**Background**

A robotics laboratory studies how a walking machine can keep going after damage. The robot tries other gaits until one works, without being told what has broken. The laboratory needs a six-legged walking robot that can be damaged on purpose, one leg at a time, and then repaired. It should be delivered ready for the first trial, with the front right lower leg cut short.

**Goals**

- Walk at 0.15 m/s or faster on a flat floor with that leg cut to half its length or less, so that it cannot help.
- Take a full lower leg again without other changes. The laboratory will want other stump lengths at a day's notice.
- Walk with no cable to the outside, for at least 10 minutes on a charge. The battery is changed without tools.
- Report the position of every joint to the computer on board.
- Have a hand-operated stop, pushed with up to 20 N, that cuts power to the legs but keeps the computer and its records alive.

**Constraints**

- Five robots a year. It is a middle-priced research tool: cost matters, but less than quick repair.
- At most 3.3 kg, ready to walk.
- With all legs stretched out flat, it lies inside a circle 1 m across, the size of the test mat.
- It carries the laboratory's depth camera, looking forward: 0.2 kg, 178 mm wide, on a plastic foot of 84 × 38 mm, supplied by USB with 2.5 W.
- A foot withstands 30 N upward when the robot lands from a hop, and 18 N sideways when it catches on something.
- Use is indoors on dry floors, at 10 to 30 °C.

---

**What one foot has to carry**

I budget 2.9 kg. With one leg useless, five feet walk. If each is down for six tenths of the cycle, three stand at a time, and one of them can bear half the weight: 2.9 × 9.81 / 2 = 14.2 N. The 30 N landing is about twice that.

Each leg needs three joints. With two I would save six motors, about 0.43 kg, but a foot turning at a 115 mm radius through a 76 mm stride runs 6.5 mm out of line and scrubs. A robot that must invent gaits also needs feet it can put anywhere. So there are eighteen joints: swing, lift and knee on each leg.

I use one bought servo for all of them: the MX-28T, 72 g, with gearbox, driver and absolute encoder built in. That covers the position reports. At the battery's 11.1 V it gives 2.3 N m at its peak and 300°/s, and I rate it at 0.5 N m for continuous work. At mid-stride, with the body level, the middle left foot stands 57 mm outside its lift axis, so half the weight asks 14.2 × 0.057 = 0.81 N m. Over the whole gait I estimate 0.9 N m peak and about 0.5 N m r.m.s. The peak is comfortable; the continuous figure has no margin.

That settles the leg length. The mat would allow 365 mm from the swing axis. I stop at 284 mm, because a stance scaled up by 1.28 takes the r.m.s. torque to about 0.64 N m.

**Legs made of servos**

I considered putting the knee motor at the hip with a belt. It would move 72 g inward by 84 mm and relieve the lift joint by only 0.06 N m, at the price of pulleys and a tensioner on every leg. Direct drive wins. Each servo turns the next link by its horn on one side and a ball-bearing idler on the other, 41.5 mm apart over their faces.

The hip is two identical U-shaped forks, bolted back to back and turned 90°, which put the lift axis 58 mm from the swing axis. Their tips are open. A closed arm would have to spring over the horn's boss and screw head, 4 mm proud, while an open one slides on from outside. The thigh is simply the lift and knee servos end to end, joined by two short channels back to back. The servo tails fix its 84 mm: each ends 3.4 mm from the middle, just room for the sheet. Forks and channels are 1.52 mm aluminium 5052-H32, laser-cut and bent. At sixty of each a year that needs no tooling, only holes kept away from bends or drilled afterwards.

The shin is a pair of 4.76 mm ABS plates outside the knee servo, laser-cut as open lattices. The knee screws fit 2.05 mm holes and drive the plate by their shanks. Stalled, the servo puts 2.3 / (4 × 0.008) = 72 N on each, or 72 / (2 × 4.76) = 7.6 MPa on the ABS. Four hexagonal aluminium spacers hold a full shin's plates parallel. The foot is an ABS plate across the shin with a cheek on each face, and 3 mm rubber round its tip.

The stump uses the same horn holes, so a full shin bolts straight back. It ends 62 mm below the knee against 142 mm for the full leg. I print its plates in ABS, so that the laboratory can make another length overnight.

**A body held together by its hips**

Two phenolic laminate plates, the upper 2 mm thick and the lower 3 mm, lie 29 mm apart, with the six swing servos screwed between them as spacers. One 5 mm plate would use the same material, but in bending two tied skins with centres 31.5 mm apart have up to 115 times its stiffness. The servos tie them only at six places, so I count on less, but the choice is clear. Laminate is about half as dense as aluminium and does not short a loose wire. It is routed and drilled, so slots for square tabs get round corner reliefs.

Each hip arm of the plates is 40 mm wide. At 95° of swing the fork's lip passes 0.5 mm from the arm's edge, which sets the firmware limit. Between the hips the plates narrow to 84 mm, so hands and leads can get in.

**Power, stop and leads**

Eighteen stalled servos draw 18 × 1.4 = 25 A, so the main fuse is 30 A. One stalled leg draws 4.2 A and has its own resettable fuse that holds 5 A. A hub board shares out power and data. It hangs face down over a hatch in the lower plate, where its plugs can be reached with the legs on. Legs, data bus and stop switch have three different kinds of connector, so no plug fits a socket of another kind.

The stop is a toggle switch in the front panel. It turns off the servo supply through transistors on the hub, while the computer has its own branch. The servos have no brakes, so a stopped robot sinks to the floor. Brakes on eighteen joints would cost too much mass, so I must still ask the laboratory whether it can live with the drop.

The battery is a three-cell 2.2 Ah pack. It slides into a printed nylon frame from the rear notch and is held by two hook and loop tapes. Leads loop freely over each hip and are tied to the fork, with 94 mm of free length where the end of the range takes 88 mm.

The computer stands behind the camera, in a bent aluminium wall under a printed nylon lid. A small blower pushes air along its heat sink and out of a front grille. I estimate the sink at 31 K over the room at 6 W.

**Putting it together**

Servos are addressed and centred first. Legs are built on the bench. The swing servos go under the upper plate, and the lower plate closes the body, bringing the battery frame with it. Each leg then slides on and is screwed from above and below. Computer, camera, hub and battery follow, and each comes out again alone. A swing servo is the bad case: the legs and the lower plate must come off.

**Check against the brief**

- Speed: met by calculation. A 76 mm stride in 0.42 s is 0.18 m/s, and I expect 0.17 m/s with the servos sagging under load. The gait asks at most 250 of their 300°/s.
- Short leg: met, 62 of 142 mm. Exchange and other lengths: met, with twelve screws for a full shin (eight at the knee, four into its spacers) and stump plates printed overnight.
- Ten minutes: met by estimate for the charge, but not shown for the servos' heat. At 1 A a leg and 0.8 A for the computer, 2.2 / 6.8 h is 19 minutes. No outside cable; battery change without tools: met.
- Joint positions and a stop that spares the computer: met. The 20 N push: not shown yet. Square to the panel it bends it to 1.6 MPa; the switch itself is to be tested.
- Five a year: met, with no piece needing a mould or die of its own. Cost: not costed; the parts must be priced before release. Quick repair: open. A full lower leg takes twelve screws, but a swing servo 102; the lower plate must be divided, or the laboratory consulted.
- Mass: 2.9 kg by estimate against 3.3 kg, met.
- Circle: met. The corner hips lie 135 mm from the centre, and 2 × (135 + 284) = 838 mm.
- Camera: carried facing forward and plugged into the computer. Its foot must be drilled for two screw inserts, and its owner hasn't agreed to that yet.
- 30 N landing: open. On my least favourable estimate a hip fork yields at 36 N, but that leaves out fatigue; to be tested before any hopping. A 2 mm lower plate would break at 25 N, so it is 3 mm: counting its strength only in proportion to thickness, it breaks at about 25 × 3 / 2 = 37 N, for some 30 g more and 8 mm lug screws from below in place of 6 mm.
- 18 N sideways: to be tested; I expect no more than about 27 MPa in the plates.
- Indoor use on dry floors: met; the joints are unsealed. Long runs at 30 °C: missed by my own sum, as the lift servos have no thermal margin and one is overloaded; to be tested once that is mended.

Other weak spots need work. The rear right lift servo works about 5% over its continuous rating, so long runs need a watch on its temperature; before release its foothold must move inward until it is under 0.5 N m. Repeated hard landings give the hip forks a finite life, and they should be inspected for cracks after hopping trials; how many landings they bear is to be worked out first. The fitted knee holes leave 0.4° of play, or 0.9 mm at the foot. Neighbouring legs can hit each other, and only the gait software keeps them apart; it needs a collision check for invented gaits before the first trial.

design.py (build123d, millimetres) builds the pieces and their assembly, and ends with product, the parts list, where each made piece names the folder of its shop programs. Its other words: bodies: what moves as one, the first standing still; joins: how the copies of a body hold; joints: a tree, each at 0 in the pose drawn; cables: drawn only; order: each copy with the way it comes from, and how far; show: about six seconds of the product at work; yearly: how many are made in a year; spec: the ratings, loads, sizes and flows of such a product; drives: what moves each axis; tools: tool points with their payload; balances: it walks, flies, swims or balances. Part 1 of 2:

FILE: design.py
"""Six-legged research walker with eighteen bus servos, set up for its half-leg trial."""

from collections import defaultdict
from math import acos, atan2, cos, degrees, hypot, pi, radians, sin, sqrt, tan

from build123d import *


# ---- Skeleton. In the chassis x points to the robot's left, y to its rear and z up.
HIP, THIGH, SHIN = 58, 84, 142
CORNER_X, CORNER_Y, CORNER_ANGLE, MIDDLE_X = 62, 120, 45, 100
HIPS = {  # place and heading of each swing axis
    "front left": (CORNER_X, -CORNER_Y, -CORNER_ANGLE),
    "middle left": (MIDDLE_X, 0, 0),
    "rear left": (CORNER_X, CORNER_Y, CORNER_ANGLE),
    "front right": (-CORNER_X, -CORNER_Y, 180 + CORNER_ANGLE),
    "middle right": (-MIDDLE_X, 0, 180),
    "rear right": (-CORNER_X, CORNER_Y, 180 - CORNER_ANGLE),
}
SHORT_LEG = "front right"
AXES = ("swing", "lift", "knee")
LIMITS = {"swing": (-95, 95), "lift": (-100, 100), "knee": (-50, 135)}  # in firmware, from the neutral stance
PITCH, ROLL, HEIGHT = -19.6, -1.5, 118.5
POSE = {  # swing, lift, knee; a lift of None puts the foot on the floor
    "front left": (42.7, None, 18),
    "middle left": (-14, 47, -45),
    "rear left": (-58, None, -33),
    "front right": (-4, 42.7, -2),
    "middle right": (-14, None, -21),
    "rear right": (-35, None, 42),
}

# ---- Screws: head diameter, head height, key; nuts: across flats, height; pitches; clearance holes
CAP_HEAD = {2: (3.8, 2, 1.5), 2.5: (4.5, 2.5, 2), 3: (5.5, 3, 2.5)}
NUT = {2: (4, 1.6), 2.5: (5, 2), 3: (5.5, 2.4)}
LOCK_NUT_H = {2: 2.2, 3: 4}
THREAD_PITCH = {2: 0.4, 2.5: 0.45, 3: 0.5}
CLEAR = {2: 2.2, 2.5: 2.7, 3: 3.2}
LEAD_IN, PRESS = 0.3, 0.03  # chamfer and interference of what is pushed together
TAB_PLAY, TAB_LEAD_IN = 0.3, 0.5  # across a slot and between shoulders

# ---- Servo, to the faces of a Dynamixel MX-28: output along z, tail toward -x
SERVO_NOSE, SERVO_TAIL, SERVO_W, SERVO_H = 12, 38.6, 35.6, 35.5
CORE_TAIL, CORE_W, SERVO_CORNER = 33.2, 25, 4.5
FACE_TAIL, FACE_W, FACE_R, FACE_BLEND = 32.2, 24, 3, 1
LUG_Z, LUG_T, LUG_WEB = 14.5, 4.5, 1.8
LUG_X, LUG_Y, LUG_PITCH = -12.8, 15, 17
END_LUG_X, END_LUG_Y = -35.8, 8.5
SIDE_LUGS = [(LUG_X + i * LUG_PITCH, s * LUG_Y) for i in (-1, 0, 1) for s in (1, -1)]
END_LUGS = [(END_LUG_X, s * END_LUG_Y) for s in (1, -1)]
NUT_POCKET = (8, NUT[2.5][0] - PRESS, NUT[2.5][1] + 0.1)  # a slot with a floor, which pinches its nut across the flats
RAIL_POCKET = (4, 8, NUT_POCKET[2] + 0.4)  # cored out between two nut slots, open to the side
RAIL_POCKETS = [(LUG_X + i * LUG_PITCH / 2, s * LUG_Y) for i in (-1, 1) for s in (1, -1)]
CASE_SCREWS = [(x, s * 9.2) for x in (-29.4, 9.2) for s in (1, -1)]
CASE_SCREW_D, CASE_SCREW_H, CASE_SCREW_SEAT, CASE_SCREW_SUNK = 3.4, 2, 7, 2.5
SEAM_Z, SEAM_W = 8.8, 0.3
LABEL_X, LABEL = -23, (7, 14, 0.3)
HORN_D, HORN_T, HORN_Z, HORN_CIRCLE = 22, 3.5, 20.75, 16
HORN_HOLES = [(HORN_CIRCLE / 2 * cos(radians(a)), HORN_CIRCLE / 2 * sin(radians(a))) for a in range(0, 360, 45)]
HORN_BOSS, HORN_PLAY = 7.8, 0.25
PILOT_D = HORN_BOSS + 0.2  # forks and shin plates centre on the horn's boss
SHAFT_D, SHAFT_L, SHAFT_PLAY = 8, 6, 0.04
BEARING_BORE, BEARING_D, BEARING_W, BEARING_SHOULDER = 6, 10, 3, 0.6  # MR106
BEARING_PRESS = 0.01  # N7 seat
CAP_D, CAP_T, IDLER_THREAD = 7.6, 1, 7

# ---- Bus connectors, Molex 5267 socket and 5264 plug
PIN_PITCH, SOCKET_L, SOCKET_W, SOCKET_H = 2.5, 10, 4.9, 6
PLUG_L, PLUG_W, PLUG_NOSE, PLUG_HEAD, PLUG_RIM = 8.4, 3.3, 4, 4, 1
SOCKET_X, SOCKET_Z = -26, -6.5
SOCKET_Y = (CORE_W + SOCKET_W) / 2
WIRE_D = 1.4  # 20 and 22 AWG, thin wall

# ---- A leg's connector on the hub, Molex Micro-Fit 3.0: socket 43650-0315 and plug 43645-0300
LEG_PITCH, LEG_SOCKET, LEG_FOOT, LEG_PLUG = 3, (9.65, 3.9, 9.9), (12.65, 2), (9.85, 4, 7.7)
SILO_W, SILO_L, SILO_KEY = 2.4, 6.3, 0.6
LATCH_RAMP, LATCH_W, LATCH_T = 1.4, 3.4, 1

# ---- The stop switch's connector, JST PH: socket B2B-PH-K and plug PHR-2
STOP_PITCH, STOP_SOCKET, STOP_NOSE, STOP_HEAD, STOP_KEY = 2, (5.9, 4.5, 6), (4.9, 3.5, 4.5), 2, 1

# ---- Aluminium brackets
SHEET_T, BEND_R = 1.52, 1.52
FORK_REACH, FORK_TIP, FORK_W, FORK_NOTCH, FORK_TIP_R = HIP / 2, 3, 22, 10.4, 2
FORK_PLAY, CHANNEL_PLAY = 0.15, 0.1  # a side, for the scatter of the bends; the screws draw it up
FORK_IN = HORN_Z + FORK_PLAY
FORK_OUT = FORK_IN + SHEET_T
FORK_HOLES = HORN_HOLES[-2:] + HORN_HOLES[:3]
FORK_SLOTS_X, FORK_SLOT = (13.5, 19.5), (10, 2.5)
TIE_X, TIE_Y = 16.5, 8
LIP_L, LIP_H = 31, 7.2
LIP_RELIEF_R = 1.5  # a half-round relief in the web's edge at each end of a lip
WEB_BORE, WEB_SLOT, WEB_SLOT_Z = 8, (5, 3), 14
WEB_HOLE_Y, WEB_HOLE_Z = 5.5, 15
WEB_BOLTS = HORN_HOLES[1::2]
CHANNEL_W, CHANNEL_H, CHANNEL_TIP_R = 24, 9.5, 3
CHANNEL_HOLE_X = THIGH / 2 + END_LUG_X
CHANNEL_IN = LUG_Z + CHANNEL_PLAY
CHANNEL_OUT = CHANNEL_IN + SHEET_T

# ---- Shin: the knee at the origin, the foot toward -y; the right half of each outline
ABS_T = 4.76
SHIN_END = 123
SHIN_OUTLINE = [(6, 46.5), (8.5, 44), (20, 12), (20, -20), (11.5, -119), (8, -SHIN_END)]
RIB = 2
CROWN_WINDOW = [(0, 33.5), (5.5, 37), (4, 41), (-4, 41), (-5.5, 37)]
UPPER_WINDOW = [(RIB, 17.5), (12.5, 17.5), (7, 33), (RIB, 29.5)]
KNEE_WINDOW = [(-11.5, -17.5), (0, -37), (11.5, -17.5)]
LONG_WINDOW = [(RIB, -42), (RIB, -93), (4, -93), (11.5, -26)]
KNEE_HOLES = HORN_HOLES[::2]
KNEE_FIT = 2.05
SHORT_BORE = 8.4
UPPER_SPACERS = [(s * 14, -51) for s in (1, -1)]
LOWER_SPACERS = [(s * 8, -104) for s in (1, -1)]
SHORT_END, SHORT_RIB_END, SHORT_R = 62, 57, 3.5
SPACER_AF, SPACER_L = 6.35, 2 * HORN_Z
SPACER_THREAD, SPACER_DRILLED, SPACER_MOUTH = 9, 11, 3.4
FOOT_T, FOOT_TOP, TAB_Y, TAB_H = 6.35, -100, -112, 12
FOOT_PLAY = 0.15  # round a tab, for the cement
FOOT_WINDOW = [(2, -132), (15, -121), (15, -111), (7, -109), (2, -114)]
CHEEK_T, CHEEK_W, CHEEK_FLANK, CHEEK_SCREW = 2.38, 6, 20, 16.5
TREAD_T, TREAD_R, TREAD_ANGLE, TREAD_FLANK = 3, 8, 40, 21
TREAD_W = FOOT_T + 2 * CHEEK_T
TOE = SHIN - TREAD_T - TREAD_R  # centre of the foot's round tip, under the knee

# ---- Chassis
PLATE_T, LOWER_T, ARM_W, ARM_TIP, ARM_R = 2, 3, 40, 15, 11  # the lower plate is the thicker, for hard landings
WAIST_W, WAIST_R, SHOULDER_R, NOTCH_R = 84, 30, 35, 45
WINDOW_PLAY, WINDOW_R = 0.2, 3
DECK, BELLY = LUG_Z + PLATE_T, LUG_Z + LOWER_T
PANEL_Y, PANEL_W, PANEL_TAB_X, PANEL_TAB_W, PANEL_GRID = -94, 35, 11, 9, 8
RELIEF_D, RELIEF_INSET = 2.6, 0.7
BUSH_D, BUSH_HOLE, BUSH_L, BUSH_PITCH = 6, 6.2, 9, 0.75  # miniature toggle switch, M6 x 0.75
SWITCH_BODY, SWITCH_LUG, SWITCH_PINS = (13, 8, 10), 4, (-4.7, 0, 4.7)
SWITCH_NUT_AF, SWITCH_NUT_D, SWITCH_NUT_H = 8, 11.5, 2.7
HUB_POST_H, BOARD_POST_H, POST_STUD, POST_THREAD = 23, 7, 6, 5  # M3 standoffs
HATCH, HATCH_R = (56, 82), 4  # under the hub, with 15 of finger room before and behind its plugs

# ---- Battery and its tray, along the body behind the hub; y runs from the pack's nose to the mouth in the rear notch
TRAY_Y = 5
CELLS_L, BATTERY_W, BATTERY_H = 105, 34, 24  # the usual 3S 2200 mAh pouch pack
BATTERY_CAP, BATTERY_R, BATTERY_BEVEL, BATTERY_WIRE = 10, 2, 7, 3.5
BATTERY_L = CELLS_L + BATTERY_CAP
BATTERY_CORNER = (BATTERY_BEVEL / 2 - BATTERY_W / 2, BATTERY_BEVEL / 2)  # where the leads leave the cap
BALANCE_X, BALANCE_SOCKET = 5, (11, 5.5, 4.3)  # mouth of a JST XH socket, 4 pins
# The pack lies on the lower plate with 5 free over its cells, for 2 of tolerance and 2 of swelling; the rigid cap has 2 under its hood
TRAY_PLAY, HOOD_PLAY = 1.5, 2
BAY_W, HOOD_Z, HOOD_T = BATTERY_W + 2 * TRAY_PLAY, BATTERY_H + HOOD_PLAY, 2.5
TRAY_L, TRAY_WALL, TRAY_H, TRAY_LEAD_IN = 98, 3, 8, 1
TRAY_W = BAY_W + 2 * TRAY_WALL
NOSE_EAR, MOUTH_EAR, SLEEVE_EAR_X, EAR_D = (29, 15), (26, 79), -42, 9
TRAY_SCREWS = [(s * x, y) for x, y in (NOSE_EAR, MOUTH_EAR) for s in (1, -1)] + [(SLEEVE_EAR_X, NOSE_EAR[1])]
CLIP_Y, CLIP_W, CLIP_GAP, CLIP_FLOOR = 40, 5, 1.6, 3  # a slot along each wall holds a rear leg's lead on edge
SLEEVE_X, SLEEVE_Y, SLEEVE_WALL, SLEEVE_PLAY = -53, 24, 1.5, 0.1  # the mouth of the socket for the battery's plug
STRAP_W, STRAP_T, STRAP_PLAY = 16, 1.5, 0.5
STRAP_POST, STRAP_BAR = 13, 5  # lengths of the post at each wall's end, and of the bar in it that the strap goes round

# ---- Hub board, about its own middle; it hangs face down, so that its y points forward
HUB_L, HUB_W, HUB_T, HUB_R, HUB_Y = 72, 56, 1.6, 3, -39
HUB_HOLES = [(sx * 32, sy * 24) for sx in (1, -1) for sy in (1, -1)]
HUB_ROW, HUB_PITCH = 24, 14
HUB_ROWS = {1: ("front right", "switch", "bus", "front left"), -1: ("middle right", "rear right", "rear left", "middle left")}
HUB_SOCKETS = {name: ((i - 1.5) * HUB_PITCH, row * HUB_ROW) for row, names in HUB_ROWS.items() for i, name in enumerate(names)}
INLET_Y, OUTLET_Y = 1, 6
XT60, XT30 = (16, 15.6, 8.2), (13, 10.2, 5.2)  # length, width and height of the AMASS sockets
XT_WALL, XT_NOSE, XT_GRIP, XT60_PITCH, XT30_PITCH = 0.9, 7, 8, 7.2, 5
XT60_PINS = [(XT60[0] + 0.4 - HUB_L / 2, INLET_Y + s * XT60_PITCH / 2) for s in (-1, 1)]
XT30_PINS = [(HUB_L / 2 - XT30[0] - 1.1, OUTLET_Y + s * XT30_PITCH / 2) for s in (1, -1)]

# ---- Computer
CASE_L, CASE_W, CASE_H, CASE_R, CASE_RETURN = 90, 82, 18, 3, 10
CASE_Y = CASE_W / 2
CASE_HOLES = [(sx * 37.5, sy * 33.5) for sx in (1, -1) for sy in (1, -1)]
VENT_COUNT, VENT_PITCH, VENT_W, VENT_H, VENT_Z = 13, 4.5, 1.6, 6, 5.5
DIP_TOP, DIP_BOTTOM, DIP_H = 62, 50, 7
LID_T, LID_EDGE = 2, 0.8
LID_PLAY, LID_LIP, LID_WALL, LID_POST, LID_HOLE = 0.3, 2, 1.5, 7, 3.4
GRILLE_DEPTH, GRILLE_SLOTS, GRILLE_R = 8, 11, 3
BOARD_T, BOARD_PLAY = 1.6, 1
BOARD_L, BOARD_W = CASE_L - 2 * (SHEET_T + BOARD_PLAY), CASE_W - 2 * (SHEET_T + BOARD_PLAY)
BOARD_TOP = BOARD_POST_H + BOARD_T
USB_SOCKET, USB_PLUG = (14, 13.2, 5.7), (9, 12, 4.5)  # USB type A: depth, width, height
PORT_Z = BOARD_TOP + USB_SOCKET[2] / 2
POWER_PORT_Y, CAMERA_PORT_Y, BUS_PORT_Y, RADIO_PORT_Y = -21, -2, 19, 19
AUDIO_Y, AUDIO_D = (-14, -3), 5
VIDEO_PORTS_Y, VIDEO_SOCKET, VIDEO_WALL = (-12.5, 8.5), (7.5, 6.5, 2.9), 0.3  # micro HDMI
JACK_SIZE, JACK_D = (14, 9, 7), 5.5
ELBOW_L, ADAPTER_L, COIL_R = 11, 21, 11
# The fan draws air through the port side and the wall's vents, and blows it along the fins and out of the grille:
# 0.5 l/s over 66 cm2 hold the sink 31 K over the room at 6 W
FAN_SIZE, FAN_H, FAN_INLET, FAN_HUB, FAN_BLADES, FAN_WALL, FAN_Y = 40, 7, 28, 14, 15, 1, -2
SINK_L, SINK_BASE, FIN_H, FIN_T, FIN_COUNT = 34, 2, 8, 1, 13

# ---- Depth camera
CAMERA_L, CAMERA_H, CAMERA_D, CAMERA_FRONT, CAMERA_Z = 178, 24, 35, -36, 52
CAMERA_BACK, PAD_L, PAD_T = (175, 22), 83, 4
PANE_X, PANE_L, PANE_H, PANE_T = 33, 46, 19.5, 1
LENSES_X, LENS_D, LENS_T = (-28, 21, 46), 16, 4
MICROPHONE_X, MICROPHONE_Z, MICROPHONE_D = 75, -4, 6
BRIDGE_R, CAMERA_SEAM = 4, 9
STAND_Y, STAND_L, STAND_W, STAND_T = -22, 84, 38, 4
STAND_HOLES, INSERT_D, INSERT_L = [(s * 18, 14.5) for s in (1, -1)], 4, 4  # drilled for heat-set inserts
NECK_W, NECK_D, KNUCKLE_D, KNUCKLE_L, KNUCKLE_Z = 14, 12, 11, 17, 14.5
LINK_W, PIVOT_D = 5, 5

BLACK, WHITE, RED, LAMINATE = "#1b1c1e plastic", "#f0efe8 plastic", "#cc2030 plastic", "#bcb99a plastic"
STEEL, ALUMINIUM, ANODISED = "stainless steel", "aluminium", "#18191b anodised"

BOTTOM = (Align.CENTER, Align.CENTER, Align.MIN)
TOP = (Align.CENTER, Align.CENTER, Align.MAX)
BACKWARD = (Align.MAX, Align.CENTER, Align.CENTER)
FORWARD = (Align.MIN, Align.CENTER, Align.CENTER)


def flipped(points):
    return [(-x, y) for x, y in reversed(points)]


def symmetric(half):
    return flipped(half) + half


def corners_at(sketch, points):
    return [v for v in sketch.vertices() if any(abs(v.X - x) + abs(v.Y - y) < 0.01 for x, y in points)]


# ======== Made pieces


def chassis_corners():
    """Corners of a chassis plate's rear left quarter, each with its radius."""
    c, s = cos(radians(CORNER_ANGLE)), sin(radians(CORNER_ANGLE))
    tip_x, tip_y, half = CORNER_X + ARM_TIP * c, CORNER_Y + ARM_TIP * s, ARM_W / 2
    outer, inner = (tip_x + half * s, tip_y - half * c), (tip_x - half * s, tip_y + half * c)
    return [
        (MIDDLE_X + ARM_TIP, half, ARM_R),
        (WAIST_W / 2, half, WAIST_R),
        (WAIST_W / 2, outer[1] - (outer[0] - WAIST_W / 2) * s / c, SHOULDER_R),
        (*outer, ARM_R),
        (*inner, ARM_R),
        (0, inner[1] - inner[0] * s / c, NOTCH_R),
    ]


def chassis_outline():
    quarter = chassis_corners()
    rear = quarter + [(-x, y, r) for x, y, r in reversed(quarter[:-1])]
    return rear + [(-x, -y, r) for x, y, r in rear]


SERVO_SEATS = [Pos(x, y) * Rot(0, 0, heading) for x, y, heading in HIPS.values()]
WINDOW_X = (SERVO_NOSE - FACE_TAIL) / 2
WINDOW = (SERVO_NOSE + FACE_TAIL + 2 * WINDOW_PLAY, FACE_W + 2 * WINDOW_PLAY)
PANEL_SLOTS = [(s * PANEL_TAB_X, PANEL_Y) for s in (1, -1)]
PANEL_SLOT = (PANEL_TAB_W + TAB_PLAY, ABS_T + TAB_PLAY)
PANEL_RELIEFS = [(x + sx * (PANEL_SLOT[0] / 2 - RELIEF_INSET), y + sy * (PANEL_SLOT[1] / 2 - RELIEF_INSET)) for x, y in PANEL_SLOTS for sx in (1, -1) for sy in (1, -1)]
UPPER_HOLES = [(x, CASE_Y + y) for x, y in CASE_HOLES] + [(x, STAND_Y + y) for x, y in STAND_HOLES]
LOWER_HOLES = [(x, HUB_Y + y) for x, y in HUB_HOLES] + [(x, TRAY_Y + y) for x, y in TRAY_SCREWS]


def chassis_plate(holes, lower):
    outline = chassis_outline()
    with BuildPart() as plate:
        with BuildSketch() as shape:
            Polygon(*[c[:2] for c in outline], align=None)
            for radius in (ARM_R, WAIST_R, SHOULDER_R, NOTCH_R):
                fillet(corners_at(shape, [c[:2] for c in outline if c[2] == radius]), radius)
            with Locations(*SERVO_SEATS):
                with Locations((WINDOW_X, 0)):
                    RectangleRounded(*WINDOW, WINDOW_R, mode=Mode.SUBTRACT)
                with Locations(*SIDE_LUGS):
                    Circle(CLEAR[2.5] / 2, mode=Mode.SUBTRACT)
            with Locations(*PANEL_SLOTS):
                Rectangle(*PANEL_SLOT, mode=Mode.SUBTRACT)
            with Locations(*PANEL_RELIEFS):  # corner reliefs
                Circle(RELIEF_D / 2, mode=Mode.SUBTRACT)
            with Locations(*holes):
                Circle(CLEAR[3] / 2, mode=Mode.SUBTRACT)
            if lower:
                with Locations((0, HUB_Y)):
                    RectangleRounded(*HATCH, HATCH_R, mode=Mode.SUBTRACT)
        extrude(amount=LOWER_T if lower else PLATE_T)
    return plate.part


def make_upper_plate():
    return chassis_plate(UPPER_HOLES, lower=False)


def make_lower_plate():
    return chassis_plate(LOWER_HOLES, lower=True)


PANEL_HOLES = [(i * PANEL_GRID, j * PANEL_GRID) for i in (-1, 0, 1) for j in (-1, 0, 1) if i or j]


def make_front_panel():
    with BuildPart() as panel:
        with BuildSketch() as shape:
            with GridLocations(2 * PANEL_TAB_X, 0, 2, 1):
                Rectangle(PANEL_TAB_W, 2 * DECK)
            chamfer(shape.vertices(), TAB_LEAD_IN)
            Rectangle(PANEL_W, 2 * LUG_Z - TAB_PLAY)
        extrude(amount=ABS_T)
        Hole(BUSH_HOLE / 2)
        with Locations(*PANEL_HOLES):
            Hole(CLEAR[2] / 2)
    return panel.part


def u_section(back, tip, inner):
    """A bent U in the sheet's gauge: its back at x = back, its legs reaching to x = tip, 2 x inner apart."""
    with BuildSketch() as section:
        with Locations((back, 0)):
            RectangleRounded(4 * abs(back - tip), 2 * (inner + SHEET_T), BEND_R + SHEET_T, align=(Align.MAX, Align.CENTER))
        with Locations((back - SHEET_T, 0)):
            RectangleRounded(4 * abs(back - tip), 2 * inner, BEND_R, align=(Align.MAX, Align.CENTER), mode=Mode.SUBTRACT)
        split(bisect_by=Plane.YZ.offset(tip))
    return section.sketch


def web_openings():
    with BuildSketch() as openings:
        Circle(WEB_BORE / 2)
        with Locations(*WEB_BOLTS):
            Circle(CLEAR[2] / 2)
    return openings.sketch


def fork_web_openings():
    with BuildSketch() as openings:
        add(web_openings())
        with GridLocations(0, 2 * WEB_SLOT_Z, 1, 2):
            RectangleRounded(*WEB_SLOT, SHEET_T / 2)
        with GridLocations(2 * WEB_HOLE_Y, 2 * WEB_HOLE_Z, 2, 2):
            Circle(CLEAR[2] / 2)
        with GridLocations(FORK_W, LIP_L + 2 * LIP_RELIEF_R, 2, 2):
            Circle(LIP_RELIEF_R)
    return openings.sketch


def fork_arm_openings():
    """The flared notch leads the horn's boss in and seats on it; the half ring of holes mates with horn and idler."""
    with BuildSketch() as openings:
        Circle(PILOT_D / 2)
        Polygon((0, PILOT_D / 2), (-FORK_TIP, FORK_NOTCH / 2), (-2 * FORK_TIP, 0), (-FORK_TIP, -FORK_NOTCH / 2), (0, -PILOT_D / 2), align=None)
        with Locations(*FORK_HOLES, (TIE_X, TIE_Y), (TIE_X, -TIE_Y)):
            Circle(CLEAR[2] / 2)
        with Locations(*[(x, 0) for x in FORK_SLOTS_X]):
            SlotOverall(*FORK_SLOT, rotation=90)
    return openings.sketch


def make_hip_fork():
    """The servo's axis is z; the web stands at +x."""
    with BuildPart() as fork:
        with BuildSketch(Plane.XZ):
            add(u_section(FORK_REACH, -FORK_TIP, FORK_IN))
        extrude(amount=FORK_W / 2, both=True)
        fillet(fork.edges().filter_by(Axis.Z).group_by(Axis.X)[0], FORK_TIP_R)
        extrude(u_section(FORK_REACH, FORK_REACH - LIP_H, FORK_W / 2 + BEND_R), amount=LIP_L / 2, both=True)
        extrude(fork_arm_openings(), amount=FORK_OUT, both=True, mode=Mode.SUBTRACT)
        extrude(Plane.YZ.offset(FORK_REACH) * fork_web_openings(), amount=SHEET_T, both=True, mode=Mode.SUBTRACT)
    return fork.part


def make_thigh_channel():
    """Its back lies on x = 0; its flanges take a servo's end lugs."""
    with BuildPart() as channel:
        with BuildSketch(Plane.XZ):
            add(u_section(0, -CHANNEL_H, CHANNEL_IN))
        extrude(amount=CHANNEL_W / 2, both=True)
        fillet(channel.edges().filter_by(Axis.Z).group_by(Axis.X)[0], CHANNEL_TIP_R)
        with Locations(*[(-CHANNEL_HOLE_X, y) for _, y in END_LUGS]):
            Hole(CLEAR[2.5] / 2)
        extrude(Plane.YZ * web_openings(), amount=SHEET_T, both=True, mode=Mode.SUBTRACT)
    return channel.part


SHIN_WINDOWS = [CROWN_WINDOW, UPPER_WINDOW, flipped(UPPER_WINDOW), KNEE_WINDOW, LONG_WINDOW, flipped(LONG_WINDOW)]
FOOT_SLOT = (FOOT_T + FOOT_PLAY, TAB_H + FOOT_PLAY)


def lattice():
    with BuildSketch() as shape:
        Polygon(*reversed(symmetric(SHIN_OUTLINE)), align=None)
        for window in SHIN_WINDOWS:
            Polygon(*window, align=None, mode=Mode.SUBTRACT)
    return shape.sketch


def make_shin_plate():
    with BuildPart() as plate:
        with BuildSketch():
            add(lattice())
            with Locations((0, TAB_Y)):
                Rectangle(*FOOT_SLOT, mode=Mode.SUBTRACT)
        extrude(amount=ABS_T)
        Hole(PILOT_D / 2)
        with Locations(*KNEE_HOLES):
            Hole(KNEE_FIT / 2)
        with Locations(*UPPER_SPACERS, *LOWER_SPACERS):
            Hole(CLEAR[3] / 2)
    return plate.part


def make_short_shin_plate():
    with BuildPart() as plate:
        with BuildSketch() as shape:
            add(lattice())
            split(bisect_by=Plane.XZ.offset(SHORT_END), keep=Keep.BOTTOM)
            with Locations((0, -SHORT_RIB_END)):
                Rectangle(3 * RIB, SHORT_END, align=(Align.CENTER, Align.MAX), mode=Mode.SUBTRACT)
            fillet(shape.vertices().group_by(Axis.Y)[0], SHORT_R)
        extrude(amount=ABS_T)
        Hole(SHORT_BORE / 2)
        with Locations(*KNEE_HOLES):
            Hole(KNEE_FIT / 2)
        with Locations(*UPPER_SPACERS):
            Hole(CLEAR[3] / 2)
    return plate.part


def make_shin_spacer():
    with BuildPart() as spacer:
        with BuildSketch():
            RegularPolygon(SPACER_AF / 2, 6, major_radius=False)
        extrude(amount=SPACER_L)
        with Locations((0, 0, SPACER_L), Rot(180, 0, 0)):  # M3 in each end
            CounterSinkHole(3 / 2, SPACER_MOUTH / 2, SPACER_THREAD, 90)
            Hole((3 - THREAD_PITCH[3]) / 2, SPACER_DRILLED)
    return spacer.part


FOOT_TIP = TOE + TREAD_R / cos(radians(TREAD_ANGLE))
FOOT_OUTLINE = [
    (HORN_Z, FOOT_TOP), (HORN_Z, TAB_Y + TAB_H / 2), (HORN_Z + ABS_T, TAB_Y + TAB_H / 2), (HORN_Z + ABS_T, TAB_Y - TAB_H / 2),
    (HORN_Z, TAB_Y - TAB_H / 2), (HORN_Z, HORN_Z * tan(radians(TREAD_ANGLE)) - FOOT_TIP),
]
CHEEK_R = TREAD_R - CHEEK_W / 2
CHEEK_END = Vector(CHEEK_SCREW, -CHEEK_R).rotate(Axis.Z, TREAD_ANGLE)
CHEEK_HOLES = [(-CHEEK_END.X, CHEEK_END.Y), (0, -CHEEK_R), (CHEEK_END.X, CHEEK_END.Y)]  # about the centre of the foot's tip
FOOT_HOLES = [(x, y - TOE) for x, y in CHEEK_HOLES]


def make_foot_plate():
    """It lies across the shin, with a tab in each shin plate; the spacer screws clamp its shoulders."""
    with BuildPart() as foot:
        with BuildSketch() as shape:
            Polygon(*reversed(FOOT_OUTLINE + [(0, -FOOT_TIP)] + flipped(FOOT_OUTLINE)), align=None)
            fillet(shape.vertices().sort_by(Axis.Y)[0], TREAD_R)
            chamfer(shape.vertices().group_by(Axis.X)[0] + shape.vertices().group_by(Axis.X)[-1], TAB_LEAD_IN)
            for window in (FOOT_WINDOW, flipped(FOOT_WINDOW)):
                Polygon(*window, align=None, mode=Mode.SUBTRACT)
        extrude(amount=FOOT_T / 2, both=True)
        with Locations(*FOOT_HOLES):
            Hole(CLEAR[2] / 2)
    return foot.part


def toe_band(radius, width, flank):
    """A V that follows the foot's tip, whose centre is the origin."""
    with BuildSketch() as band:
        with BuildLine():
            tip = CenterArc((0, 0), radius, -90 - TREAD_ANGLE, 2 * TREAD_ANGLE)
            PolarLine(tip @ 0, flank, 180 - TREAD_ANGLE)
            PolarLine(tip @ 1, flank, TREAD_ANGLE)
        trace(line_width=width)
    return band.sketch


def make_foot_cheek():
    """One on each face of the foot plate backs the tread out to its edge."""
    with BuildPart() as cheek:
        extrude(toe_band(CHEEK_R, CHEEK_W, CHEEK_FLANK), amount=CHEEK_T, dir=(0, 0, 1))
        with Locations(*CHEEK_HOLES):
            Hole(CLEAR[2] / 2)
    return cheek.part


def make_foot_tread():
    with BuildPart() as tread:
        extrude(toe_band(TREAD_R + TREAD_T / 2, TREAD_T, TREAD_FLANK), amount=TREAD_W / 2, both=True)
    return tread.part


def make_battery_tray():
    """A frame without a floor. The pack slides in from the rear until its cap stops under the hood; its leads pass over
    the low right wall to the socket in the sleeve."""
    length, width, height = XT60
    pocket = (height + 2 * SLEEVE_PLAY, length, width + 2 * SLEEVE_PLAY)
    sleeve = (pocket[0] + 2 * SLEEVE_WALL, length + SLEEVE_WALL, LUG_Z + pocket[2] / 2 + SLEEVE_WALL)
    rearward, forward = (Align.CENTER, Align.MIN, Align.MIN), (Align.CENTER, Align.MAX, Align.MIN)
    from_mouth = (Align.CENTER, Align.MAX, Align.CENTER)
    eye_h, nose_x = STRAP_W + 2 * STRAP_PLAY, BATTERY_BEVEL - BATTERY_W / 2
    with BuildPart() as tray:
        with BuildSketch():
            with Locations((0, -TRAY_WALL)):
                Rectangle(TRAY_W, TRAY_L + TRAY_WALL, align=(Align.CENTER, Align.MIN))
            for x, y in (NOSE_EAR, MOUTH_EAR):
                with Locations((0, y)):
                    SlotOverall(2 * x + EAR_D, EAR_D)
            with Locations((SLEEVE_X / 2, NOSE_EAR[1])):
                Rectangle(-SLEEVE_X, EAR_D)
            with Locations((0, CLIP_Y)):
                Rectangle(TRAY_W + 2 * (CLIP_GAP + TRAY_WALL), CLIP_W)
        extrude(amount=TRAY_H)
        with Locations((0, TRAY_L)):  # posts for the strap
            Box(TRAY_W, STRAP_POST, BATTERY_H, align=forward)
        with Locations((nose_x, -TRAY_WALL)):  # end wall, left cheek and hood
            Box(TRAY_W / 2 - nose_x, TRAY_WALL + BATTERY_CAP, HOOD_Z + HOOD_T, align=Align.MIN)
        nose_corners = tray.edges().filter_by(Axis.Z).group_by(Axis.Y)[0].group_by(Axis.X)
        fillet(nose_corners[0] + nose_corners[-1], TRAY_WALL)  # the rear legs' leads bend round them
        Box(BAY_W, TRAY_L, HOOD_Z, align=rearward, mode=Mode.SUBTRACT)
        hood_lip = tray.edges().filter_by(Axis.X).filter_by_position(Axis.Z, HOOD_Z, HOOD_Z).sort_by(Axis.Y)[-1]
        mouth = tray.edges().filter_by(Axis.Z).group_by(Axis.Y)[-1].filter_by_position(Axis.X, -BAY_W / 2, BAY_W / 2)
        chamfer([hood_lip, *mouth], TRAY_LEAD_IN)
        with Locations((0, TRAY_L - STRAP_BAR, BATTERY_H / 2)):  # the strap's eyes lie flush with the walls' inner faces
            Box(TRAY_W, STRAP_T + STRAP_PLAY, eye_h, align=from_mouth, mode=Mode.SUBTRACT)
            Box(BAY_W + 2 * STRAP_T, STRAP_BAR, eye_h, align=(Align.CENTER, Align.MIN, Align.CENTER), mode=Mode.SUBTRACT)
        with Locations((0, 0, CLIP_FLOOR)), GridLocations(TRAY_W + CLIP_GAP, 0, 2, 1):
            Box(CLIP_GAP, CLIP_Y + CLIP_W, TRAY_H, align=rearward, mode=Mode.SUBTRACT)
        with Locations((SLEEVE_X, SLEEVE_Y)):
            Box(*sleeve, align=forward)
            with Locations((0, 0, LUG_Z)):  # for an AMASS XT60 socket, with a shoulder behind it
                Box(*pocket, align=from_mouth, mode=Mode.SUBTRACT)
                Box(height - 2 * XT_WALL, sleeve[1], width - 2 * XT_WALL, align=from_mouth, mode=Mode.SUBTRACT)
        with Locations(*TRAY_SCREWS):
            Hole(INSERT_D / 2)
    return tray.part


DIP = [(-DIP_TOP / 2, CASE_H), (-DIP_BOTTOM / 2, CASE_H - DIP_H), (DIP_BOTTOM / 2, CASE_H - DIP_H), (DIP_TOP / 2, CASE_H)]
RADIO_WINDOW = (USB_SOCKET[1] + 1, USB_SOCKET[2] + 1)


def front_wall_openings():
    with BuildSketch() as openings:
        Polygon(*DIP, align=None)
        with Locations((0, VENT_Z)), GridLocations(VENT_PITCH, 0, VENT_COUNT, 1):
            SlotOverall(VENT_H, VENT_W, rotation=90)
    return openings.sketch


def side_wall_openings():
    with BuildSketch() as openings:
        with Locations((RADIO_PORT_Y, PORT_Z)):
            Rectangle(*RADIO_WINDOW)
        with Locations(*[(y, PORT_Z) for y in AUDIO_Y]):
            Circle(AUDIO_D / 2)
    return openings.sketch


def case_band():
    """The plan of the computer's sides."""
    with BuildSketch() as band:
        RectangleRounded(CASE_L, CASE_W, CASE_R + SHEET_T)
        RectangleRounded(CASE_L - 2 * SHEET_T, CASE_W - 2 * SHEET_T, CASE_R, mode=Mode.SUBTRACT)
        with Locations((CASE_L / 2, 0)):
            Rectangle(CASE_RETURN, CASE_W - 2 * CASE_RETURN, mode=Mode.SUBTRACT)
    return band.sketch


def make_computer_wall():
    """The front and the right side of the computer, with a short return at each end."""
    with BuildPart() as wall:
        with BuildSketch():
            add(case_band())
            with Locations((CASE_RETURN - CASE_L / 2, 0)):
                Rectangle(CASE_L, CASE_W, align=Align.MIN, mode=Mode.SUBTRACT)
        extrude(amount=CASE_H)
        extrude(Plane.XZ.offset(CASE_W / 2) * front_wall_openings(), amount=SHEET_T, both=True, mode=Mode.SUBTRACT)
        extrude(Plane.YZ.offset(-CASE_L / 2) * side_wall_openings(), amount=SHEET_T, both=True, mode=Mode.SUBTRACT)
    return wall.part


def make_computer_lid():
    """Drawn at its height over the deck. Its grille fills the dip in the wall, and its posts hold the board down."""
    inside = (CASE_L - 2 * (SHEET_T + LID_PLAY), CASE_W - 2 * (SHEET_T + LID_PLAY))
    with BuildPart() as lid:
        with BuildSketch(Plane.XY.offset(CASE_H)):
            RectangleRounded(CASE_L, CASE_W, CASE_R + SHEET_T)
        extrude(amount=LID_T)
        chamfer(lid.edges().group_by(Axis.Z)[-1], LID_EDGE)
        with BuildSketch(Plane.XY.offset(CASE_H)):  # locating lip
            RectangleRounded(*inside, CASE_R)
            RectangleRounded(inside[0] - 2 * LID_WALL, inside[1] - 2 * LID_WALL, CASE_R - LID_WALL, mode=Mode.SUBTRACT)
        extrude(amount=-LID_LIP)
        chamfer(lid.faces().sort_by(Axis.Z)[0].outer_wire().edges(), LEAD_IN)
        with BuildSketch(Plane.XZ.offset(CASE_W / 2)):
            Polygon(*[(x * (1 - 2 * LID_PLAY / DIP_BOTTOM), min(z + LID_PLAY, CASE_H)) for x, z in DIP], align=None)
        extrude(amount=-GRILLE_DEPTH / 2)
        with BuildSketch(Plane.YZ):  # the ribs' round noses
            with Locations((-CASE_W / 2, CASE_H + LID_T)):
                Rectangle(2 * GRILLE_R, 2 * GRILLE_R)
                with Locations((GRILLE_R, -GRILLE_R)):
                    Circle(GRILLE_R, mode=Mode.SUBTRACT)
        extrude(amount=DIP_BOTTOM / 2, both=True, mode=Mode.SUBTRACT)
        with Locations((0, -CASE_W / 2, CASE_H + LID_T)), GridLocations(VENT_PITCH, 0, GRILLE_SLOTS, 1):
            Box(VENT_W, 2 * GRILLE_DEPTH, DIP_H, align=TOP, mode=Mode.SUBTRACT)
        with BuildSketch():  # rear skirt
            add(case_band())
            with Locations((CASE_RETURN + LID_PLAY - CASE_L / 2, 0)):
                Rectangle(CASE_L, CASE_W, align=Align.MIN, mode=Mode.INTERSECT)
        extrude(amount=CASE_H)
        with BuildSketch(Plane.XY.offset(CASE_H)):
            with Locations(*CASE_HOLES):
                Circle(LID_POST / 2)
        extrude(amount=BOARD_TOP - CASE_H)
        with Locations(*CASE_HOLES):
            Hole(LID_HOLE / 2)
    return lid.part


def make_hub_board():
    with BuildPart() as board:
        with BuildSketch():
            RectangleRounded(HUB_L, HUB_W, HUB_R)
        extrude(amount=HUB_T)
        for spots, d in ((HUB_HOLES, CLEAR[3]), (XT60_PINS, 2.7), (XT30_PINS, 1.9)):
            with Locations(*spots):
                Hole(d / 2)
    return board.part


# ======== Bought pieces


def lug_frame(x, y):
    """At a lug's hole, with x pointing out of the case."""
    return Pos(x, y) * Rot(0, 0, 180 if x == END_LUG_X else 90 * y / LUG_Y)


def make_servo_case():
    floor = HORN_Z - HORN_T - HORN_PLAY
    with BuildPart() as case:
        with BuildSketch() as core:
            with Locations(((SERVO_NOSE - CORE_TAIL) / 2, 0)):
                Rectangle(SERVO_NOSE + CORE_TAIL, CORE_W)
            with Locations((SERVO_NOSE, 0)):  # the nose is as wide as the lugs
                Trapezoid(SERVO_W, SERVO_CORNER, 45, rotation=-90, align=(Align.CENTER, Align.MAX))
        extrude(amount=LUG_Z, both=True)
        with BuildSketch(Plane.XY.offset(SEAM_Z), Plane.XY.offset(-SEAM_Z)):  # seams of the three shells
            Rectangle(2 * SERVO_TAIL, 2 * SERVO_W)
            add(offset(core.sketch, -SEAM_W, mode=Mode.PRIVATE), mode=Mode.SUBTRACT)
        extrude(amount=SEAM_W / 2, both=True, mode=Mode.SUBTRACT)
        with BuildSketch(Plane.XY.offset(LUG_Z - LUG_T), Plane.XY.offset(-LUG_Z)) as flange:
            with Locations(((SERVO_NOSE - SERVO_TAIL) / 2, 0)):
                Rectangle(SERVO_NOSE + SERVO_TAIL, SERVO_W)
            chamfer(flange.vertices(), SERVO_CORNER)
            with Locations(*SIDE_LUGS, *END_LUGS):
                Circle(CLEAR[2.5] / 2, mode=Mode.SUBTRACT)
        extrude(amount=LUG_T)
        with Locations(*[lug_frame(x, y) for x, y in SIDE_LUGS + END_LUGS]):
            with Locations((1, 0, LUG_Z - LUG_WEB - NUT_POCKET[2]), (1, 0, LUG_WEB - LUG_Z)):
                Box(*NUT_POCKET, align=BOTTOM, mode=Mode.SUBTRACT)
        with Locations(*[lug_frame(x, y) for x, y in RAIL_POCKETS]):
            with Locations(*[(1, 0, s * (LUG_Z - LUG_T / 2)) for s in (1, -1)]):
                Box(*RAIL_POCKET, mode=Mode.SUBTRACT)
        with BuildSketch():
            with Locations((WINDOW_X, 0)):
                RectangleRounded(SERVO_NOSE + FACE_TAIL, FACE_W, FACE_R)
        extrude(amount=SERVO_H / 2, both=True)
        fillet(case.edges().group_by(Axis.Z)[0] + case.edges().group_by(Axis.Z)[-1], FACE_BLEND)
        with Locations((SOCKET_X, 0, SOCKET_Z)):  # ledges under the sockets
            Box(SOCKET_L, CORE_W + 2 * SOCKET_W, 2, align=TOP)
        with Locations((LABEL_X, 0, SERVO_H / 2)):
            Box(*LABEL, align=TOP, mode=Mode.SUBTRACT)
        with Locations(*[(x, y, -SERVO_H / 2) for x, y in CASE_SCREWS]):
            Cylinder(CASE_SCREW_SEAT / 2, CASE_SCREW_SUNK, align=BOTTOM, mode=Mode.SUBTRACT)
        with Locations((0, 0, floor), Pos(0, 0, -floor) * Rot(180, 0, 0)):
            Cylinder(HORN_D / 2 + HORN_PLAY, HORN_T, align=BOTTOM, mode=Mode.SUBTRACT)
        with Locations((0, 0, BEARING_W - HORN_Z)):  # boss for the idler's bearing
            Cylinder(BEARING_BORE / 2 + BEARING_SHOULDER, HORN_T, align=BOTTOM)
            Cylinder(3 / 2, IDLER_THREAD, align=BOTTOM, mode=Mode.SUBTRACT)
        with Locations((0, 0, HORN_Z - HORN_T)):
            Hole((SHAFT_D + SHAFT_PLAY) / 2, SHAFT_L + SHAFT_PLAY / 2)
    return case.part


def make_case_screw():
    """The head of one of the four screws that hold a servo's shells together."""
    with BuildPart() as screw:
        Cylinder(CASE_SCREW_D / 2, CASE_SCREW_H, align=BOTTOM)
        with BuildSketch(Plane.XY.offset(CASE_SCREW_H)):
            RegularPolygon(CAP_HEAD[2][2] / 2, 6, major_radius=False)
        extrude(amount=-CASE_SCREW_H / 2, mode=Mode.SUBTRACT)
    return screw.part


def make_servo_horn():
    head_d, head_h, key = CAP_HEAD[2.5]
    with BuildPart() as horn:
        with Locations((0, 0, HORN_Z)):
            Cylinder(HORN_D / 2, HORN_T, align=TOP)
            chamfer(horn.edges().group_by(Axis.Z)[-1], LEAD_IN)
            Cylinder(SHAFT_D / 2, HORN_T + SHAFT_L, align=TOP)
            Cylinder(HORN_BOSS / 2, SHEET_T, align=BOTTOM)
            chamfer(horn.edges().group_by(Axis.Z)[-1], LEAD_IN)
            Cylinder(head_d / 2, SHEET_T + head_h, align=BOTTOM)
            with Locations(*HORN_HOLES):
                Hole(2 / 2)
        with BuildSketch(Plane.XY.offset(HORN_Z + SHEET_T + head_h)):
            RegularPolygon(key / 2, 6, major_radius=False)
        extrude(amount=-head_h / 2, mode=Mode.SUBTRACT)
    return horn.part


def make_idler_disc():
    """Its outer face is z = 0, like that of its bearing and the seat of its cap."""
    with BuildPart() as disc:
        Cylinder(HORN_D / 2, HORN_T, align=TOP)
        CounterBoreHole(BEARING_D / 2 - BEARING_SHOULDER, (BEARING_D - BEARING_PRESS) / 2, BEARING_W)
        chamfer(disc.edges().group_by(Axis.Z)[-1], LEAD_IN)
        with Locations(*HORN_HOLES):
            Hole(2 / 2)
    return disc.part


def ring(bore, outside, height, align=BOTTOM):
    with BuildPart() as tube:
        Cylinder(outside / 2, height, align=align)
        Hole(bore / 2)
    return tube.part


def make_bearing_inner_ring():
    return ring(BEARING_BORE, (BEARING_BORE + BEARING_D) / 2 - 0.1, BEARING_W, TOP)


def make_bearing_outer_ring():
    return ring((BEARING_BORE + BEARING_D) / 2, BEARING_D, BEARING_W, TOP)


def make_idler_cap():
    with BuildPart() as cap:
        Cylinder(CAP_D / 2, CAP_T, align=BOTTOM)
        Cylinder(BEARING_BORE / 2, BEARING_W - 0.1, align=TOP)
        chamfer(cap.edges().group_by(Axis.Z)[0], LEAD_IN)
        Hole(CLEAR[3] / 2)
    return cap.part


def make_bus_socket():
    with BuildPart() as socket:
        Box(SOCKET_L, SOCKET_W, SOCKET_H, align=BOTTOM)
        with Locations((0, 0, SOCKET_H)):
            Box(PLUG_L, PLUG_W, PLUG_NOSE, align=TOP, mode=Mode.SUBTRACT)
            with Locations((0, SOCKET_W / 2)):  # keyway
                Box(PIN_PITCH, SOCKET_W, PLUG_NOSE, align=TOP, mode=Mode.SUBTRACT)
    return socket.part


def make_bus_plug():
    """In the frame of its socket."""
    with BuildPart() as plug:
        with Locations((0, 0, SOCKET_H)):
            Box(PLUG_L + PRESS, PLUG_W + PRESS, PLUG_NOSE, align=TOP)
            chamfer(plug.edges().group_by(Axis.Z)[0], LEAD_IN)
            Box(PLUG_L, SOCKET_W - 0.6, PLUG_HEAD, align=BOTTOM)
            with Locations((0, 0, PLUG_HEAD)):  # the rim that it is pulled by
                Box(SOCKET_L, SOCKET_W - 0.6, PLUG_RIM, align=TOP)
            with Locations((0, 0, PLUG_HEAD / 2)), GridLocations(PIN_PITCH, SOCKET_W - 0.6, 2, 2):  # grooves between the contacts
                Box(2 * SEAM_W, 2 * SEAM_W, PLUG_HEAD, mode=Mode.SUBTRACT)
            with Locations((0, PLUG_W / 2)):  # key
                Box(PIN_PITCH - 0.2, 1, PLUG_NOSE, align=TOP)
        with Locations((0, 0, SOCKET_H + PLUG_HEAD)), GridLocations(PIN_PITCH, 0, 3, 1):
            Hole(WIRE_D / 2 + 0.1, 1)
    return plug.part


def silos(width):
    """The three shrouds of a Micro-Fit's contacts; the first has two cut corners, so that it mates one way only."""
    with BuildSketch() as section:
        with GridLocations(LEG_PITCH, 0, 3, 1):
            Rectangle(width, width)
        chamfer(section.faces().sort_by(Axis.X)[0].vertices().group_by(Axis.Y)[-1], SILO_KEY)
    return section.sketch


def make_hub_socket():
    """Its latch is on the -y side."""
    length, width, height = LEG_SOCKET
    with BuildPart() as socket:
        Box(length, width, height, align=BOTTOM)
        Box(LEG_FOOT[0], width, LEG_FOOT[1], align=BOTTOM)
        with BuildSketch(Plane.YZ):
            with Locations((-width / 2, height - LATCH_RAMP)):
                Polygon((0, 0), (-LATCH_RAMP, -2 * LATCH_RAMP), (0, -2 * LATCH_RAMP), align=None)
        extrude(amount=LATCH_RAMP / 2, both=True)
        extrude(Plane.XY.offset(height) * silos(SILO_W), amount=-SILO_L, mode=Mode.SUBTRACT)
    return socket.part


def make_leg_plug():
    """In the frame of its socket."""
    _, width, height = LEG_PLUG
    seat, lever = LEG_SOCKET[2], -width / 2 - LATCH_RAMP
    with BuildPart() as plug:
        extrude(Plane.XY.offset(seat) * silos(SILO_W + PRESS), amount=-SILO_L)
        chamfer(plug.edges().group_by(Axis.Z)[0], LEAD_IN)
        with Locations((0, 0, seat)):
            Box(*LEG_PLUG, align=BOTTOM)
        with Locations((0, lever, seat + LATCH_T)):
            Box(LATCH_W, LATCH_RAMP, LATCH_T, align=(Align.CENTER, Align.MIN, Align.CENTER))
            Box(LATCH_W, LATCH_T, 2 * (height - 2 * LATCH_T), align=(Align.CENTER, Align.MAX, Align.CENTER))
        with Locations((0, 0, seat + height)), GridLocations(LEG_PITCH, 0, 3, 1):
            Hole(WIRE_D / 2 + 0.1, 1)
    return plug.part


def make_stop_socket():
    with BuildPart() as socket:
        Box(*STOP_SOCKET, align=BOTTOM)
        with Locations((0, 0, STOP_SOCKET[2])):
            Box(*STOP_NOSE, align=TOP, mode=Mode.SUBTRACT)
            with Locations((0, STOP_SOCKET[1] / 2)):  # keyway
                Box(STOP_KEY + 0.2, STOP_SOCKET[1], STOP_NOSE[2], align=TOP, mode=Mode.SUBTRACT)
    return socket.part

def make_stop_plug():
    """In the frame of its socket."""
    length, width, depth = STOP_NOSE
    with BuildPart() as plug:
        with Locations((0, 0, STOP_SOCKET[2])):
            Box(length + PRESS, width + PRESS, depth, align=TOP)
            chamfer(plug.edges().group_by(Axis.Z)[0], LEAD_IN)
            Box(*STOP_SOCKET[:2], STOP_HEAD, align=BOTTOM)
            with Locations((0, width / 2)):  # key
                Box(STOP_KEY, STOP_KEY, depth, align=TOP)
        with Locations((0, 0, STOP_SOCKET[2] + STOP_HEAD)), GridLocations(STOP_PITCH, 0, 2, 1):
            Hole(WIRE_D / 2 + 0.1, 1)
    return plug.part


def keyed_section(width, height):
    """The bevelled side, toward +y, is minus on every AMASS XT connector."""
    with BuildSketch(Plane.YZ) as section:
        Rectangle(width, height)
        chamfer(section.vertices().group_by(Axis.X)[-1], height / 4)
    return section.sketch


def power_socket(size):
    """Its mouth is at x = 0 and faces +x."""
    length, width, height = size
    with BuildPart() as socket:
        Box(length, width, height, align=BACKWARD)
        extrude(keyed_section(width - 2 * XT_WALL, height - 2 * XT_WALL), amount=-XT_NOSE, mode=Mode.SUBTRACT)
    return socket.part


def power_plug(size):
    _, width, height = size
    with BuildPart() as plug:
        extrude(keyed_section(width, height), amount=XT_GRIP)
        extrude(keyed_section(width - 2 * XT_WALL + PRESS, height - 2 * XT_WALL + PRESS), amount=-XT_NOSE)
        chamfer(plug.edges().group_by(Axis.X)[0], LEAD_IN)
    return plug.part


def make_battery():
    """A cap on its nose holds the protection board with its thermistor, the leads, and the socket for a balancing charger."""
    with BuildPart() as battery:
        with BuildSketch(Plane.XZ):
            with Locations((0, BATTERY_H / 2)):
                RectangleRounded(BATTERY_W, BATTERY_H, BATTERY_R)
        extrude(amount=-BATTERY_L)
        with BuildSketch(Plane.XZ.offset(-BATTERY_CAP)):  # the cap's seam
            with Locations((0, BATTERY_H / 2)):
                Rectangle(BATTERY_W, BATTERY_H)
                RectangleRounded(BATTERY_W - 2 * SEAM_W, BATTERY_H - 2 * SEAM_W, BATTERY_R - SEAM_W, mode=Mode.SUBTRACT)
        extrude(amount=SEAM_W, mode=Mode.SUBTRACT)
        with Locations(Pos(*BATTERY_CORNER) * Rot(0, 0, 45)):
            Box(BATTERY_BEVEL, 2 * BATTERY_BEVEL, BATTERY_H, align=(Align.MAX, Align.CENTER, Align.MIN), mode=Mode.SUBTRACT)
        with Locations((BALANCE_X, 0, BATTERY_H / 2)):
            Box(*BALANCE_SOCKET, align=(Align.CENTER, Align.MIN, Align.CENTER), mode=Mode.SUBTRACT)
    return battery.part


def make_battery_strap():
    """Two tapes, each folded round a bar of the tray. They lap on the pack's tail, shut the mouth and press the cap on the end wall."""
    bar_t = TRAY_WALL - STRAP_T
    with BuildPart() as strap:
        with BuildSketch(Plane.XY.offset(BATTERY_H / 2)):
            inside = Polygon(*symmetric([(BATTERY_W / 2, BATTERY_L), (BAY_W / 2, TRAY_L)])[::-1], align=None)
            offset(amount=STRAP_T)
            add(inside, mode=Mode.SUBTRACT)
            with Locations((0, TRAY_L)):
                Rectangle(2 * TRAY_W, 2 * STRAP_T, align=(Align.CENTER, Align.MAX), mode=Mode.SUBTRACT)
            with Locations((0, TRAY_L - STRAP_BAR / 2)), GridLocations(TRAY_W - bar_t, 0, 2, 1):
                RectangleRounded(bar_t + 2 * STRAP_T, STRAP_BAR + 2 * STRAP_T, STRAP_T / 2)
                Rectangle(bar_t, STRAP_BAR, mode=Mode.SUBTRACT)
        extrude(amount=STRAP_W / 2, both=True)
    return strap.part


def make_toggle_switch():
    """Its shoulder is z = 0, behind the panel."""
    with BuildPart() as switch:
        Box(*SWITCH_BODY, align=TOP)
        Cylinder(BUSH_D / 2, BUSH_L, align=BOTTOM)
        with Locations((0, 0, BUSH_L)):
            Hole(2, 1)
        with Locations(Pos(0, 0, BUSH_L - 2) * Rot(0, -7, 0)):
            Cone(1.2, 1.5, 11, align=BOTTOM)
        with Locations(*[(x, 0, -SWITCH_BODY[2]) for x in SWITCH_PINS]):
            Box(0.8, 2, SWITCH_LUG, align=TOP)
    return switch.part


def make_switch_nut():
    with BuildPart() as nut:
        Cylinder(SWITCH_NUT_D / 2, 0.7, align=BOTTOM)
        with BuildSketch():
            RegularPolygon(SWITCH_NUT_AF / 2, 6, major_radius=False)
        extrude(amount=SWITCH_NUT_H)
        Hole(BUSH_D / 2)
    return nut.part


def make_computer_board():
    with BuildPart() as board:
        with BuildSketch():
            RectangleRounded(BOARD_L, BOARD_W, CASE_R)
        extrude(amount=BOARD_T)
        with Locations(*CASE_HOLES):
            Hole(CLEAR[3] / 2)
        with Locations((-14, 28), (0, 28), (14, 28)):  # memory and flash
            Box(11, 9, 1.2, align=TOP)
        with Locations((0, 0, BOARD_T)):
            with Locations(*[(6 - BOARD_L / 2, y) for y in AUDIO_Y]):  # audio sockets
                Box(12, 7, USB_SOCKET[2], align=BOTTOM)
        with BuildSketch(Plane.YZ.offset(-BOARD_L / 2)):
            with Locations(*[(y, PORT_Z - BOARD_POST_H) for y in AUDIO_Y]):
                Circle(3.6 / 2)
        extrude(amount=10, mode=Mode.SUBTRACT)
    return board.part


def make_computer_heat_sink():
    with BuildPart() as sink:
        Box(FAN_SIZE, SINK_L, SINK_BASE, align=BOTTOM)
        with GridLocations((FAN_SIZE - FIN_T) / (FIN_COUNT - 1), 0, FIN_COUNT, 1):
            Box(FIN_T, SINK_L, FIN_H, align=BOTTOM)
    return sink.part


def make_computer_fan():
    """A flat blower: air enters from above and leaves toward -y."""
    with BuildPart() as fan:
        with BuildSketch():
            Circle(FAN_SIZE / 2)
            Rectangle(FAN_SIZE, FAN_SIZE / 2, align=(Align.CENTER, Align.MAX))
        extrude(amount=FAN_H)
        with BuildSketch(Plane.XY.offset(FAN_WALL)):
            Circle(FAN_SIZE / 2 - FAN_WALL)
            Rectangle(FAN_SIZE - 2 * FAN_WALL, FAN_SIZE / 2, align=(Align.CENTER, Align.MAX))
        extrude(amount=FAN_H - 2 * FAN_WALL, mode=Mode.SUBTRACT)
        with Locations((0, 0, FAN_H)):
            Hole(FAN_INLET / 2, FAN_WALL)
        with BuildSketch():
            Circle(FAN_HUB / 2)
            with PolarLocations(FAN_INLET / 2 - 2, FAN_BLADES):
                Rectangle(FAN_HUB / 2, FAN_WALL / 2)
        extrude(amount=FAN_H - 2 * FAN_WALL)
    return fan.part


def make_usb_socket():
    """Like all the computer's ports and plugs: the mouth at x = 0, facing +x."""
    with BuildPart() as socket:
        Box(*USB_SOCKET, align=BACKWARD)
        Box(*USB_PLUG, align=BACKWARD, mode=Mode.SUBTRACT)
    return socket.part


def make_video_socket():
    depth, width, height = VIDEO_SOCKET
    with BuildPart() as socket:
        Box(depth, width, height, align=BACKWARD)
        Box(depth - 1, width - 2 * VIDEO_WALL, height - 2 * VIDEO_WALL, align=BACKWARD, mode=Mode.SUBTRACT)
    return socket.part


def make_power_jack():
    with BuildPart() as jack:
        Box(*JACK_SIZE, align=BACKWARD)
        with BuildSketch(Plane.YZ):
            Circle(JACK_D / 2)
        extrude(amount=-USB_PLUG[0], mode=Mode.SUBTRACT)
    return jack.part


def make_jack_plug():
    with BuildPart() as plug:
        with BuildSketch(Plane.YZ):
            Circle((JACK_D + PRESS) / 2)
        extrude(amount=-USB_PLUG[0])
        chamfer(plug.edges().group_by(Axis.X)[0], LEAD_IN)
        with BuildSketch(Plane.YZ):
            Circle(JACK_SIZE[2] / 2)
        extrude(amount=ELBOW_L + 4)
        with BuildSketch(Plane.XZ):
            with Locations((ELBOW_L, 0)):
                Circle(3)
        extrude(amount=ELBOW_L)
    return plug.part


def usb_stick(length, width, height):
    """A moulding that starts clear of the computer's wall."""
    neck = SHEET_T + BOARD_PLAY + 0.5
    with BuildPart() as stick:
        with Locations((neck, 0, 0)):
            Box(length - neck, width, height, align=FORWARD)
            fillet(stick.edges().filter_by(Axis.X), 1.5)
            Box(USB_PLUG[0] + neck, USB_PLUG[1] + PRESS, USB_PLUG[2] + PRESS, align=BACKWARD)
        chamfer(stick.edges().group_by(Axis.X)[0], LEAD_IN)
    return stick.part


def make_camera_plug():
    return usb_stick(ELBOW_L + 4, 15, 8)


def make_bus_adapter():
    return usb_stick(ADAPTER_L, 14, SOCKET_L)


def make_radio_stick():
    return usb_stick(19, 15, 7.5)


def make_camera_bar():
    """The middle of its face is the origin, and it looks along +z."""
    with BuildPart() as bar:
        for depth, size in ((PAD_T, (CAMERA_L, CAMERA_H)), (CAMERA_D / 2, (CAMERA_L, CAMERA_H)), (CAMERA_D, CAMERA_BACK)):
            with BuildSketch(Plane.XY.offset(-depth)):
                SlotOverall(*size)
        loft(ruled=True)
        fillet(bar.edges().group_by(Axis.Z)[0], 3)
        fillet(bar.edges().group_by(Axis.Z)[-1], BRIDGE_R)
        with BuildSketch(Plane.XY.offset(-PAD_T - BRIDGE_R)):
            with GridLocations(CAMERA_L - PAD_L - 0.4, 0, 2, 1):
                SlotOverall(PAD_L, CAMERA_H - 0.4)
        extrude(amount=PAD_T + BRIDGE_R)
        fillet(bar.edges().group_by(Axis.Z)[-1], 1.6)
        with BuildSketch(Plane.XY.offset(-CAMERA_SEAM)):  # seam of the two shells
            SlotOverall(CAMERA_L + 2, CAMERA_H + 2)
            SlotOverall(CAMERA_L - 2 * SEAM_W, CAMERA_H - 2 * SEAM_W, mode=Mode.SUBTRACT)
        extrude(amount=-2 * SEAM_W, mode=Mode.SUBTRACT)
        with BuildSketch():
            with GridLocations(2 * PANE_X, 0, 2, 1):
                SlotOverall(PANE_L, PANE_H)
        extrude(amount=-PANE_T - 0.3, mode=Mode.SUBTRACT)
        with Locations(*[(x, 0, 0) for x in LENSES_X]):
            Hole(LENS_D / 2, LENS_T + 0.3)
        with Locations(*[(s * MICROPHONE_X, MICROPHONE_Z, 0) for s in (1, -1)]):
            CounterSinkHole(MICROPHONE_D / 3, MICROPHONE_D / 2, 2, 90)
            with Locations((0, 0, -1)):
                Cylinder(MICROPHONE_D / 5, 1, align=TOP)
    return bar.part


def camera_pane(side):
    with BuildPart() as pane:
        with BuildSketch(Plane.XY.offset(-0.3)):
            with Locations((side * PANE_X, 0)):
                SlotOverall(PANE_L, PANE_H)
            with Locations(*[(x, 0) for x in LENSES_X if x * side > 0]):
                Circle(LENS_D / 2, mode=Mode.SUBTRACT)
        extrude(amount=-PANE_T)
    return pane.part


def make_camera_lens():
    with BuildPart() as lens:
        with BuildSketch(Plane.XZ):
            with BuildLine():
                Polyline((0, -1.2), (0, -LENS_T), (LENS_D / 2, -LENS_T), (LENS_D / 2, 0), (LENS_D / 2 - 0.8, 0), (4, -2.4))
                RadiusArc((4, -2.4), (0, -1.2), -7)
            make_face()
        revolve(axis=Axis.Z)
    return lens.part
